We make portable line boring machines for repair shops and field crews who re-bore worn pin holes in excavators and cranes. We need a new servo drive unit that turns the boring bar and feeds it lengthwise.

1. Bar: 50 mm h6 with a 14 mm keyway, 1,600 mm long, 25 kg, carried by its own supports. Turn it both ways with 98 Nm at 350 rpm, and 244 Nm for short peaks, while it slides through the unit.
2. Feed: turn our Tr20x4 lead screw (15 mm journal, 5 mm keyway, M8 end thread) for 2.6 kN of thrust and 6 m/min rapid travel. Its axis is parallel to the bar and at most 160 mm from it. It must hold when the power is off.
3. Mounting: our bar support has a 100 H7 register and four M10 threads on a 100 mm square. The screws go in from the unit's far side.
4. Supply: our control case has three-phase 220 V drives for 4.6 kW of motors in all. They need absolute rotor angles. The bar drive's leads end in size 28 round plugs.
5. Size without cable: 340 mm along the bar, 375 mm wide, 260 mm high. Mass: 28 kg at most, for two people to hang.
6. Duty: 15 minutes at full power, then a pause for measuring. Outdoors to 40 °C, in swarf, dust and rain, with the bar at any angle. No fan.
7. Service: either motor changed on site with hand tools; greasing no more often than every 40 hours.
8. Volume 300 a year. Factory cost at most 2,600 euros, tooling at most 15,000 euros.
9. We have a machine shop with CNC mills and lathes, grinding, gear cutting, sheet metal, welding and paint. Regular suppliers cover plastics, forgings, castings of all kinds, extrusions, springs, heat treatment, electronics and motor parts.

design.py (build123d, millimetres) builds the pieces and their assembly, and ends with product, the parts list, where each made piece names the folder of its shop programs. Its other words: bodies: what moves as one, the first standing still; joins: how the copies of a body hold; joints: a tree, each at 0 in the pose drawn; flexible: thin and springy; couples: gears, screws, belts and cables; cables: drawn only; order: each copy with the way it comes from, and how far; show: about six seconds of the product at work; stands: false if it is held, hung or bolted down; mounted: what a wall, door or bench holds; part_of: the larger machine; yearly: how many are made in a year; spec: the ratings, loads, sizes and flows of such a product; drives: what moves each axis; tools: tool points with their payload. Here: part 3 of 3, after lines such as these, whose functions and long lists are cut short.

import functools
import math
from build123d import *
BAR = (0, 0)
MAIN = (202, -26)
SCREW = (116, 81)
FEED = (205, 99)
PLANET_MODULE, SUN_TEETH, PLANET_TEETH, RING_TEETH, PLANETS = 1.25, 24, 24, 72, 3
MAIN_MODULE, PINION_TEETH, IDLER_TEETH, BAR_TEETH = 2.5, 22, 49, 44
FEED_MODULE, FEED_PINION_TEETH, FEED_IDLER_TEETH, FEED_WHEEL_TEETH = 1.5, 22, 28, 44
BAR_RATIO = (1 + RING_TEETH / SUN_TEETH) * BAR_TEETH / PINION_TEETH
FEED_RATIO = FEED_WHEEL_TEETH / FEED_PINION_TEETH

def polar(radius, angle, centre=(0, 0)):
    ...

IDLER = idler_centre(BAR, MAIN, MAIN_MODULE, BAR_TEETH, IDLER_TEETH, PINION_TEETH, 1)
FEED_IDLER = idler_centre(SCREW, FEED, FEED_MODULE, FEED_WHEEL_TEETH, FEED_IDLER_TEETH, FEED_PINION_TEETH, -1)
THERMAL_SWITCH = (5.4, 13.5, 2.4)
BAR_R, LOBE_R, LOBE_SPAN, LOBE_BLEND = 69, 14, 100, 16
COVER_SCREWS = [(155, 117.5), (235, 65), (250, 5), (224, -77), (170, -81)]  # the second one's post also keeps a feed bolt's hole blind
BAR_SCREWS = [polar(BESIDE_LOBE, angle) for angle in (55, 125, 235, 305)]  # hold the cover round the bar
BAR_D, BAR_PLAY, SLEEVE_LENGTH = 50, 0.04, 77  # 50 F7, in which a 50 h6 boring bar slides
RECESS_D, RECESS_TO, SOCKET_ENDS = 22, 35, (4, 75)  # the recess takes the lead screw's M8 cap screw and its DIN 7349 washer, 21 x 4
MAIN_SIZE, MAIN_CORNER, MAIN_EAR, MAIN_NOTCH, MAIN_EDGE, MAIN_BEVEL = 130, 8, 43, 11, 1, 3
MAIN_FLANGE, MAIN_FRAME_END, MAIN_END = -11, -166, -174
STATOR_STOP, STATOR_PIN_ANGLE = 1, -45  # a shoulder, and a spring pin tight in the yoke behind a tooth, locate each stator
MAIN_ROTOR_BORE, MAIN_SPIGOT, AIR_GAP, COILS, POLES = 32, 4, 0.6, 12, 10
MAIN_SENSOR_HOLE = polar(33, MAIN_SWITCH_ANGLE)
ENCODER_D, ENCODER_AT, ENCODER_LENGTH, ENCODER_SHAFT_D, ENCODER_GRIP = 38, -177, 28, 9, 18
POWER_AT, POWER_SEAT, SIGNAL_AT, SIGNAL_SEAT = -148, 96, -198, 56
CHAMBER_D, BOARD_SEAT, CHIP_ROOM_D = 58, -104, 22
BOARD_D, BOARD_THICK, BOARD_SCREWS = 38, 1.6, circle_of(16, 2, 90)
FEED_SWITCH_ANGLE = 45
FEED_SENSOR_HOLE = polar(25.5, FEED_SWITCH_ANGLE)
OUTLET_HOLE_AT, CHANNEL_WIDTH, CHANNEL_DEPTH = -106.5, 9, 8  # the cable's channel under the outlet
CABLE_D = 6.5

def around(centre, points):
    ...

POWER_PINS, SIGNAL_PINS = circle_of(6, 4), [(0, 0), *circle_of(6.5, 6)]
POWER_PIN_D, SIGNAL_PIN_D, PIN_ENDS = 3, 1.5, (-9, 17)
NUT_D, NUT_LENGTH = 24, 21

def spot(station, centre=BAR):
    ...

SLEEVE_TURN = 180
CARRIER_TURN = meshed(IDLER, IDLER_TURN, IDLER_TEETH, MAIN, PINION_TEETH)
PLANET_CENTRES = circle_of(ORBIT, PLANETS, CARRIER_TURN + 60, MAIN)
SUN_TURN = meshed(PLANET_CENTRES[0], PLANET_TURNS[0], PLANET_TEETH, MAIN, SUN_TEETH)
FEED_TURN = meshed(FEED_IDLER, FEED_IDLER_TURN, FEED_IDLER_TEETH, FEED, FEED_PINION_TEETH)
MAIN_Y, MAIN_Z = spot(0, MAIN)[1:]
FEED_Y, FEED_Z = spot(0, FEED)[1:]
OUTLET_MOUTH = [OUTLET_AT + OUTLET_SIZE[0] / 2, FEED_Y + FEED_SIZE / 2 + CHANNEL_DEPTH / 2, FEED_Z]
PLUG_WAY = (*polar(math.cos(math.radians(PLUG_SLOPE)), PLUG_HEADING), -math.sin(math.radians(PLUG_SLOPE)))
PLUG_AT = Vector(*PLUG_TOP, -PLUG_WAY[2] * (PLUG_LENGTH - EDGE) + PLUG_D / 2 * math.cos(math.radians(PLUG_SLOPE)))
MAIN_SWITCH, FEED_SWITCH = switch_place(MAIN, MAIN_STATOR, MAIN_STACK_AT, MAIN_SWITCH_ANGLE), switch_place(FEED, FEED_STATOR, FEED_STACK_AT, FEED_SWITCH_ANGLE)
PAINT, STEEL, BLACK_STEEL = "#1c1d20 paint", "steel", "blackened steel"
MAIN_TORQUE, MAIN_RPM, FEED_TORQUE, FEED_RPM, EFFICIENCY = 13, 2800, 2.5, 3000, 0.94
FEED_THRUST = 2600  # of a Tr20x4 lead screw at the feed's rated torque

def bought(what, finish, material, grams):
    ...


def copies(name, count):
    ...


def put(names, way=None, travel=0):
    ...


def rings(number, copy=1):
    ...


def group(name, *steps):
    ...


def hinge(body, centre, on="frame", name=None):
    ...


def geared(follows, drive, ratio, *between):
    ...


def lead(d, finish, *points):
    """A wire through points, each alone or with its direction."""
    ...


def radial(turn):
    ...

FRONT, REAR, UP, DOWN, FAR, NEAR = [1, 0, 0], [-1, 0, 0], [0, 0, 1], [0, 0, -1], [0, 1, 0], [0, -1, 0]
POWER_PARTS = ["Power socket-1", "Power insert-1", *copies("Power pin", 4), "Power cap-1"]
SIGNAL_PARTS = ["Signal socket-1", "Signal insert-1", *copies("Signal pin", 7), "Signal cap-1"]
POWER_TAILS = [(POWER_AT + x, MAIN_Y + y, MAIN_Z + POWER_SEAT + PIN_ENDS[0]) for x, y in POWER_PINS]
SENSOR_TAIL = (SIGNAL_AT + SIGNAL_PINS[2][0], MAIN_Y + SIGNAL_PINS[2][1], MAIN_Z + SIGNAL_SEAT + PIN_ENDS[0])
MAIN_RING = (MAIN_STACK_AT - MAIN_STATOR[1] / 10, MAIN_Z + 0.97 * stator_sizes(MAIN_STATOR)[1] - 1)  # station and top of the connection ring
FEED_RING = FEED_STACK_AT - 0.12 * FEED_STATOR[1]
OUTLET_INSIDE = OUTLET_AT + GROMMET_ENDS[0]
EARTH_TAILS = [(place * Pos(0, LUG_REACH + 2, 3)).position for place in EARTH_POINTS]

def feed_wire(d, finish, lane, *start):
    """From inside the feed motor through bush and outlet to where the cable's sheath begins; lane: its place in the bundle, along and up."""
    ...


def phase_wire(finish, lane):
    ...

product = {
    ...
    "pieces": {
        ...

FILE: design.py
        "Feed stator pin": bought("spring pin ISO 8752 3x8", BLACK_STEEL, "spring steel", 0.3),
        # All screws but the two for earth are set with thread locker.
        **{name: {"bought": size, "finish": BLACK_STEEL} for name, size in {
            "Bar cover screw": "ISO4762 M5x20", "Cover screw": "ISO4762 M6x25", "Main bolt": "ISO4762 M8x25", "Feed bolt": "ISO4762 M5x20",
            "Lock screw": "ISO7380 M4x16", "Outlet screw": "ISO4762 M3x8"}.items()},

        **{name: {"bought": size, "finish": "zinc steel"} for name, size in {
            "Rear plate screw": "ISO4762 M4x20", "Main flange screw": "ISO4762 M5x20", "Feed tie screw": "ISO4762 M4x100", "Earth screw": "ISO4762 M4x6", "Encoder centre screw": "ISO4762 M4x10",
            "Encoder screw": "ISO4762 M3x5", "Encoder cover screw": "ISO4762 M3x16", "Pedestal screw": "ISO4762 M3x40", "Socket screw": "ISO4762 M3x8",
            "Earth washer": "DIN137 M4", "Board screw": "ISO7045 M2.5x6", "Lid screw": "ISO7045 M2.5x6"}.items()},
        **{name: {"bought": size} for name, size in {"Cover dowel": "ISO2338 5x28", "Ring dowel": "ISO2338 4x20", "Key pin": "ISO2338 6x16"}.items()},
    },
    "bodies": {
        "frame": ["Gear case-1"],
        "sleeve": ["Bar sleeve-1", "Bar key-1", "Key pin-1", "Lock screw-1", "Gear key-1", "Bar gear-1", "Sleeve spacer-1", *copies("Bearing 6815 inner", 2)],
        "idler": ["Idler shaft-1", "Idler gear-1", *copies("Bearing 6204 inner", 2)],
        "carrier": ["Planet carrier-1", "Pinion key-1", "Pinion-1", *copies("Gear pin", PLANETS), "Bearing 6815 inner-3", "Bearing 6204 inner-3"],
        **{f"planet {k}": [f"Planet gear-{k}", f"Needle bearing-{k}"] for k in range(1, PLANETS + 1)},
        "main rotor": ["Main shaft-1", "Main rotor-1", "Sun key-1", "Sun gear-1", "Sun circlip-1", "Bearing 6206 inner-1", "Bearing 6204 inner-4", "Encoder hub-1", "Encoder centre screw-1"],
        "screw socket": ["Screw socket-1", "Feed key-1", "Feed wheel-1", "Wheel circlip-1", *copies("Bearing 7906 inner", 2)],
        "feed idler": ["Feed idler-1", "Needle bearing-4"],
        "feed rotor": ["Feed shaft-1", "Feed rotor-1", "Feed key-2", "Feed pinion-1", "Feed circlip-1", "Magnet holder-1", "Encoder magnet-1", "Bearing 6003 inner-1", "Bearing 6001 inner-1"],
    },
    # The split face, the faces of motors, covers and sockets, and the stator pins' holes also take liquid sealant; it holds nothing and is left out
    "joins": [
        *[[name, holder, "press"] for holder, names in {
            "Gear case-1": ["Bar seal-1", "Gear pin-4", *copies("Cover dowel", 2), *copies("Ring dowel", 4)],
            "Gear cover-1": ["Bar seal-2"],
            "Bar sleeve-1": [*copies("Bearing 6815 inner", 2)],
            "Bar key-1": ["Key pin-1"],
            "Idler shaft-1": ["Idler gear-1", *copies("Bearing 6204 inner", 2)],
            "Planet carrier-1": ["Pinion-1", *copies("Gear pin", PLANETS), "Bearing 6815 inner-3", "Bearing 6204 inner-3"],
            **{f"Planet gear-{k}": [f"Needle bearing-{k}"] for k in range(1, PLANETS + 1)},
            "Feed idler-1": ["Needle bearing-4"],
            "Screw socket-1": [*copies("Bearing 7906 inner", 2)],
            "Main frame-1": ["Main stator-1", "Main stator pin-1"],
            "Feed rear cap-1": ["Lead bush-1"],
            "Main flange-1": ["Main seal-1"],
            "Main shaft-1": ["Main rotor-1", "Bearing 6206 inner-1", "Bearing 6204 inner-4"],
            "Feed frame-1": ["Feed stator-1", "Feed stator pin-1"],
            "Feed flange-1": ["Feed seal-1"],
            "Feed shaft-1": ["Feed rotor-1", "Bearing 6003 inner-1", "Bearing 6001 inner-1"],
            **{f"{kind} socket-1": [f"{kind} insert-1", f"{kind} cap-1"] for kind in ("Power", "Signal")},
            "Power insert-1": copies("Power pin", len(POWER_PINS)),
            "Signal insert-1": copies("Signal pin", len(SIGNAL_PINS)),
        }.items() for name in names],
        ["Grommet-1", "Cable outlet-1", "clamp"],
        ["Magnet holder-1", "Feed shaft-1", "glue"],
        ["Encoder magnet-1", "Magnet holder-1", "glue"],
        ["Label-1", "Feed frame-1", "glue"],
    ],
    "joints": [
        hinge("sleeve", BAR, name="bar"), hinge("idler", IDLER), hinge("carrier", MAIN),
        *[hinge(f"planet {k + 1}", centre, "carrier") for k, centre in enumerate(PLANET_CENTRES)],
        hinge("main rotor", MAIN),
        hinge("screw socket", SCREW, name="feed"), hinge("feed idler", FEED_IDLER), hinge("feed rotor", FEED),
    ],
    "couples": [
        geared("idler", "bar", -BAR_TEETH / IDLER_TEETH, "Idler gear-1", "Bar gear-1"),
        geared("carrier", "idler", -IDLER_TEETH / PINION_TEETH, "Pinion-1", "Idler gear-1"),
        *[geared(f"planet {k}", "carrier", -RING_TEETH / PLANET_TEETH, f"Planet gear-{k}", "Ring gear-1") for k in range(1, PLANETS + 1)],
        geared("main rotor", "planet 1", -(SUN_TEETH + RING_TEETH) / SUN_TEETH * PLANET_TEETH / RING_TEETH, "Sun gear-1", "Planet gear-1"),
        geared("feed idler", "feed", -FEED_WHEEL_TEETH / FEED_IDLER_TEETH, "Feed idler-1", "Feed wheel-1"),
        geared("feed rotor", "feed idler", -FEED_IDLER_TEETH / FEED_PINION_TEETH, "Feed pinion-1", "Feed idler-1"),
    ],
    "drives": [
        {"joint": "bar", "by": ["Main stator-1", "Main rotor-1"], "rated": round(MAIN_TORQUE * BAR_RATIO * EFFICIENCY), "peak": round(2.5 * MAIN_TORQUE * BAR_RATIO * EFFICIENCY), "speed": 6 * MAIN_RPM / BAR_RATIO},
        {"joint": "feed", "by": ["Feed stator-1", "Feed rotor-1"], "rated": round(FEED_TORQUE * FEED_RATIO * EFFICIENCY, 1), "peak": round(3 * FEED_TORQUE * FEED_RATIO * EFFICIENCY), "speed": 6 * FEED_RPM / FEED_RATIO},
    ],
    "tools": [{"on": "Bar sleeve-1", "at": spot(SLEEVE_LENGTH / 2), "payload_kg": 25}],
    # Breaker, drives and stop circuit are in the control case: the stop button cuts both drives, and each drive guards its motor against overload.
    # The wiring here ends at two sockets and a plug. There is no brake or fan: full power is for roughing passes of some 20 minutes,
    # and a thermal switch on each winding stops its drive at 130 C, when the frame is at about 90 C.
    #   Bar drive, 3 x 220 V, 13.5 A (34 A peak): 40 A power socket, three 2.5 mm2 leads to the main winding, a fourth to its earth screw.
    #   5 V, 0.2 A from the bar drive: five pins of the signal socket, screened lead with a supply pair and a data pair to the main encoder.
    #   The bar drive's temperature input: the signal socket's other two pins, a sleeved pair to the main thermal switch.
    #   Feed drive, 3 x 220 V, 3 A (9 A peak): the plug's four power pins, three 0.5 mm2 leads to the feed winding, a fourth to its earth screw.
    #   5 V, 0.2 A from the feed drive: the plug's five signal pins, behind its wall, and a quad with its own screen and sheath inside the hybrid cable:
    #   a supply pair and an RS-422 pair to the encoder board's header. A sleeved pair joins the feed thermal switch to the board's second header.
    #   The board sends the rotor's absolute angle, from a zero that is stored at the motor's test, and the state of the switch.
    #   The bar is clamped anywhere along its length, so the depth of feed is zeroed with the tool on the work, and there is no home switch.
    # The leads behind the two sockets are 80 longer than drawn, and coiled, so that a socket lifts out for soldering
    "cables": [
        lead(CABLE_D, "black rubber", ((OUTLET_INSIDE, *OUTLET_MOUTH[1:]), FRONT), ((OUTLET_MOUTH[0] + 2, *OUTLET_MOUTH[1:]), FRONT), ((-70, 257, 169), (0, 0.35, -1)), ((-91, 268, 149), (-1, 0.25, 0)),
             (-120, 270, 149), (-144, 262, 153), (-158, 251, 156), (-166, 232, 153), (-173, 209, 145), (-179, 183, 134), (-184, 161, 122), (-187, 141, 104), (PLUG_AT, PLUG_WAY),
             (PLUG_AT + Vector(PLUG_WAY) * (NUT_LENGTH + 10), PLUG_WAY)),
        *[lead(3, colour, (POWER_TAILS[k], DOWN), ((MAIN_RING[0], POWER_TAILS[k][1], MAIN_RING[1]), DOWN)) for k, colour in ((0, "red plastic"), (1, "blue plastic"), (3, "black plastic"))],
        lead(3, "green plastic", (POWER_TAILS[2], DOWN), ((POWER_TAILS[2][0], MAIN_Y, MAIN_Z + MAIN_SIZE / 2), DOWN), (EARTH_TAILS[0], DOWN)),
        lead(5, "grey plastic", ((SIGNAL_AT, MAIN_Y, MAIN_Z + SIGNAL_SEAT + PIN_ENDS[0]), DOWN), ((SIGNAL_AT, MAIN_Y, MAIN_Z + ENCODER_D / 2), DOWN)),
        lead(2, "white plastic", ((MAIN_SWITCH * Pos(0, 0, THERMAL_SWITCH[2])).position, REAR),
             *((spot(station, around(MAIN, [MAIN_SENSOR_HOLE])[0]), REAR) for station in (MAIN_FRAME_END + MAIN_SPIGOT, MAIN_END)),
             spot(SIGNAL_AT + 11, around(MAIN, [(11, 24)])[0]), (spot(SIGNAL_AT + 3, around(MAIN, [(5, 33)])[0]), UP), (SENSOR_TAIL, UP)),
        lead(1.4, "white plastic", *((spot(station, around(FEED, [FEED_SENSOR_HOLE])[0]), REAR) for station in (FEED_RING - THERMAL_SWITCH[2], BOARD_SEAT + 1)),
             (spot(OUTLET_HOLE_AT - 1, polar(BOARD_D / 2 - 3, FEED_SWITCH_ANGLE, FEED)), radial(FEED_SWITCH_ANGLE + 180))),
        phase_wire("red plastic", (1.2, 0.72)), phase_wire("blue plastic", (1.2, -0.72)), phase_wire("black plastic", (0.2, 1.85)),
        feed_wire(1.4, "green plastic", (0.2, -1.85), (EARTH_TAILS[1], radial(70))),
        feed_wire(2.4, "grey plastic", (-0.9, 0), ((OUTLET_HOLE_AT - 0.9, FEED_Y + BOARD_D / 2 - 3, FEED_Z), FAR)),
    ],
    # Bearings are pressed on their shafts first and slide into their seats after, so that no pressing force crosses their balls.
    # Each motor's front bearing is locked in its flange while the shaft is bare; the rotor is pressed on after, with the shaft, not the flange, standing on the press.
    # Each stator is shrunk in with heat-conducting retaining compound for 180 C.
    # The needles and the open bearings are packed as they go in. The shim is picked by a depth gauge before the cover goes on.
    # Last, 350 g of lithium EP gear grease, NLGI 0, go in: 50 g by the nipple, through the carrier to the planets, and the rest by the filler.
    # The nipple takes 20 g every 50 hours; the relief valve lets out warm air and surplus grease in any attitude.
    # The planets' pins are pressed in while the carrier's far end is bare and can stand on the press.
    # To change the feed motor alone, the power socket and its pedestal are unscrewed first.
    "order": [
        group("main stator", put("Main frame-1"), put(["Main stator-1", "Main winding-1", "Main thermal switch-1"], REAR, 150), put("Main stator pin-1", radial(STATOR_PIN_ANGLE), 15)),
        group("main front", put("Main flange-1"), put("Main seal-1", REAR, 30)),
        group("main rotor", put("Main shaft-1"), put(rings(6206), FRONT, 55), put("@main front", FRONT, 55), put("Main bearing circlip-1", REAR, 175),
              put("Main rotor-1", REAR, 160), put(rings(6204, 4), REAR, 55)),
        group("main rear", put("Main rear plate-1"), put("Main wave washer-1", FRONT, 20), put("Earth lug-1", FRONT, 20), put("Earth washer-1", FRONT, 20), put("Earth screw-1", FRONT, 25)),
        group("main motor",
              put("@main rotor"), put("@main stator", REAR, 200),
              put(copies("Main flange screw", 4), FRONT, 50), put("@main rear", REAR, 55), put(copies("Rear plate screw", 4), REAR, 45),
              put(["Encoder body-1", "Encoder hub-1"], REAR, 25), put("Encoder centre screw-1", REAR, 20), put(copies("Encoder screw", 2), REAR, 40),
              put("Encoder cover-1", REAR, 35), put(copies("Encoder cover screw", 4), REAR, 50),
              put(SIGNAL_PARTS, UP, 70), put(copies("Socket screw", 4), UP, 30),
              put("Socket pedestal-1", UP, 20), put(POWER_PARTS, UP, 30), put(copies("Pedestal screw", 4), UP, 65),
              put("Sun key-1", radial(SUN_TURN), 10), put("Sun gear-1", FRONT, 25), put("Sun circlip-1", FRONT, 10)),
        group("feed stator", put("Feed frame-1"), put(["Feed stator-1", "Feed winding-1", "Feed thermal switch-1"], REAR, 80), put("Feed stator pin-1", radial(STATOR_PIN_ANGLE), 15)),
        group("feed front", put("Feed flange-1"), put("Feed seal-1", REAR, 25)),
        group("feed rotor", put("Feed shaft-1"), put(rings(6003), FRONT, 60), put("@feed front", FRONT, 65), put("Feed bearing circlip-1", REAR, 80),
              put("Feed rotor-1", REAR, 75), put(rings(6001), REAR, 15), put("Magnet holder-1", REAR, 10), put("Encoder magnet-1", REAR, 10)),
        group("feed rear", put("Feed rear cap-1"), put("Feed wave washer-1", FRONT, 15)),
        group("outlet", put("Cable outlet-1"), put("Grommet-1", NEAR, 15)),
        group("feed motor",
              put("@feed rotor"), put("@feed stator", REAR, 95),
              put("@feed rear", REAR, 25), put(copies("Feed tie screw", 4), FRONT, 145),
              put("Encoder board-1", REAR, 15), put(copies("Board screw", 2), REAR, 20), put("Earth lug-2", REAR, 15), put("Earth washer-2", REAR, 15), put("Earth screw-2", REAR, 20),
              put("Lead bush-1", FAR, 20), put("@outlet", FAR, 15), put(copies("Outlet screw", 2), FAR, 20),
              put("Encoder lid-1", REAR, 10), put(copies("Lid screw", 4), REAR, 15), put("Label-1", UP, 10),
              put("Feed key-2", radial(FEED_TURN), 10), put("Feed pinion-1", FRONT, 20), put("Feed circlip-1", FRONT, 10)),
        group("bar key", put("Bar key-1"), put("Key pin-1", radial(SLEEVE_TURN), 15)),
        group("sleeve", put("Bar sleeve-1"), put("Gear key-1", radial(0), 15), put("Bar gear-1", FRONT, 55), put("Sleeve spacer-1", FRONT, 30),
              put(rings(6815, 1), REAR, 25), put(rings(6815, 2), FRONT, 25)),
        group("idler", put("Idler shaft-1"), put("Idler gear-1", FRONT, 40), put(rings(6204, 1), REAR, 20), put(rings(6204, 2), FRONT, 20)),
        group("carrier", put("Planet carrier-1"), put("Pinion key-1", radial(CARRIER_TURN), 45), put("Pinion-1", FRONT, 40),
              put(rings(6815, 3), REAR, 20), put(rings(6204, 3), FRONT, 20)),
        group("screw socket", put("Screw socket-1"), put("Feed key-1", radial(0), 10), put("Feed wheel-1", FRONT, 60), put("Wheel circlip-1", FRONT, 50), put(rings(7906, 1), REAR, 20)),
        group("feed idler", put("Feed idler-1"), put("Needle bearing-4", FRONT, 15)),
        *[group(f"planet {k}", put(f"Planet gear-{k}"), put(f"Needle bearing-{k}", REAR, 15)) for k in range(1, PLANETS + 1)],
        group("cover", put("Gear cover-1"), put("Bar seal-2", REAR, 25), put("Shim-1", REAR, 20)),
        put("Gear case-1"), put(copies("Cover dowel", 2), FRONT, 20), put(copies("Ring dowel", 4), REAR, 30), put("Bar seal-1", FRONT, 65),
        put("@feed idler", FRONT, 45), put("Gear pin-4", FRONT, 60), put("@carrier", FRONT, 60),
        put("Ring gear-1", REAR, 30), *[put(f"@planet {k}", REAR, 30) for k in range(1, PLANETS + 1)], put(copies("Gear pin", PLANETS), REAR, 40),
        put("@screw socket", FRONT, 60), put("@sleeve", FRONT, 90), put("@idler", FRONT, 70), put(rings(7906, 2), FRONT, 25),
        put("@cover", FRONT, 30), put(copies("Bar cover screw", len(BAR_SCREWS)), FRONT, 35), put(copies("Cover screw", len(COVER_SCREWS)), FRONT, 40),
        {"put": ["@bar key"], "path": [[0, 15, 0], [85, 0, 0]]}, put("Lock screw-1", REAR, 20),
        put("@feed motor", REAR, 40), put(copies("Feed bolt", 4), REAR, 25),
        put("@main motor", REAR, 35), put(copies("Main bolt", 4), REAR, 30),
        put(["Plug body-1", "Plug nut-1", "Plug grip-1"], NEAR, 60),
        put(["Grease nipple-1", "Relief valve-1", "Filler plug-1"], FRONT, 20),
    ],
    "show": [
        {"move": {"feed": 720}, "seconds": 1.5},
        {"move": {"bar": 720, "feed": 810}, "seconds": 3.5, "steady": True},
        {"move": {"feed": 0}, "seconds": 1.5},
    ],
    "stands": False,
    "mounted": ["Gear case-1", "Gear cover-1"],
    "part_of": "portable line boring machine",
    "spec": {"grams": 25000, "volts": 220, "watts": 4600, "mates": [["Gear cover-1", f"holes {LOBE_SPAN}"]],
             "loads": [{"joint": "bar", "newton_metres": round(MAIN_TORQUE * BAR_RATIO)}, {"joint": "feed", "newton_metres": FEED_TORQUE * FEED_RATIO},
                       {"on": "Screw socket-1", "newtons": FEED_THRUST, "way": REAR, "at": spot(SOCKET_ENDS[1], SCREW)}]},
}
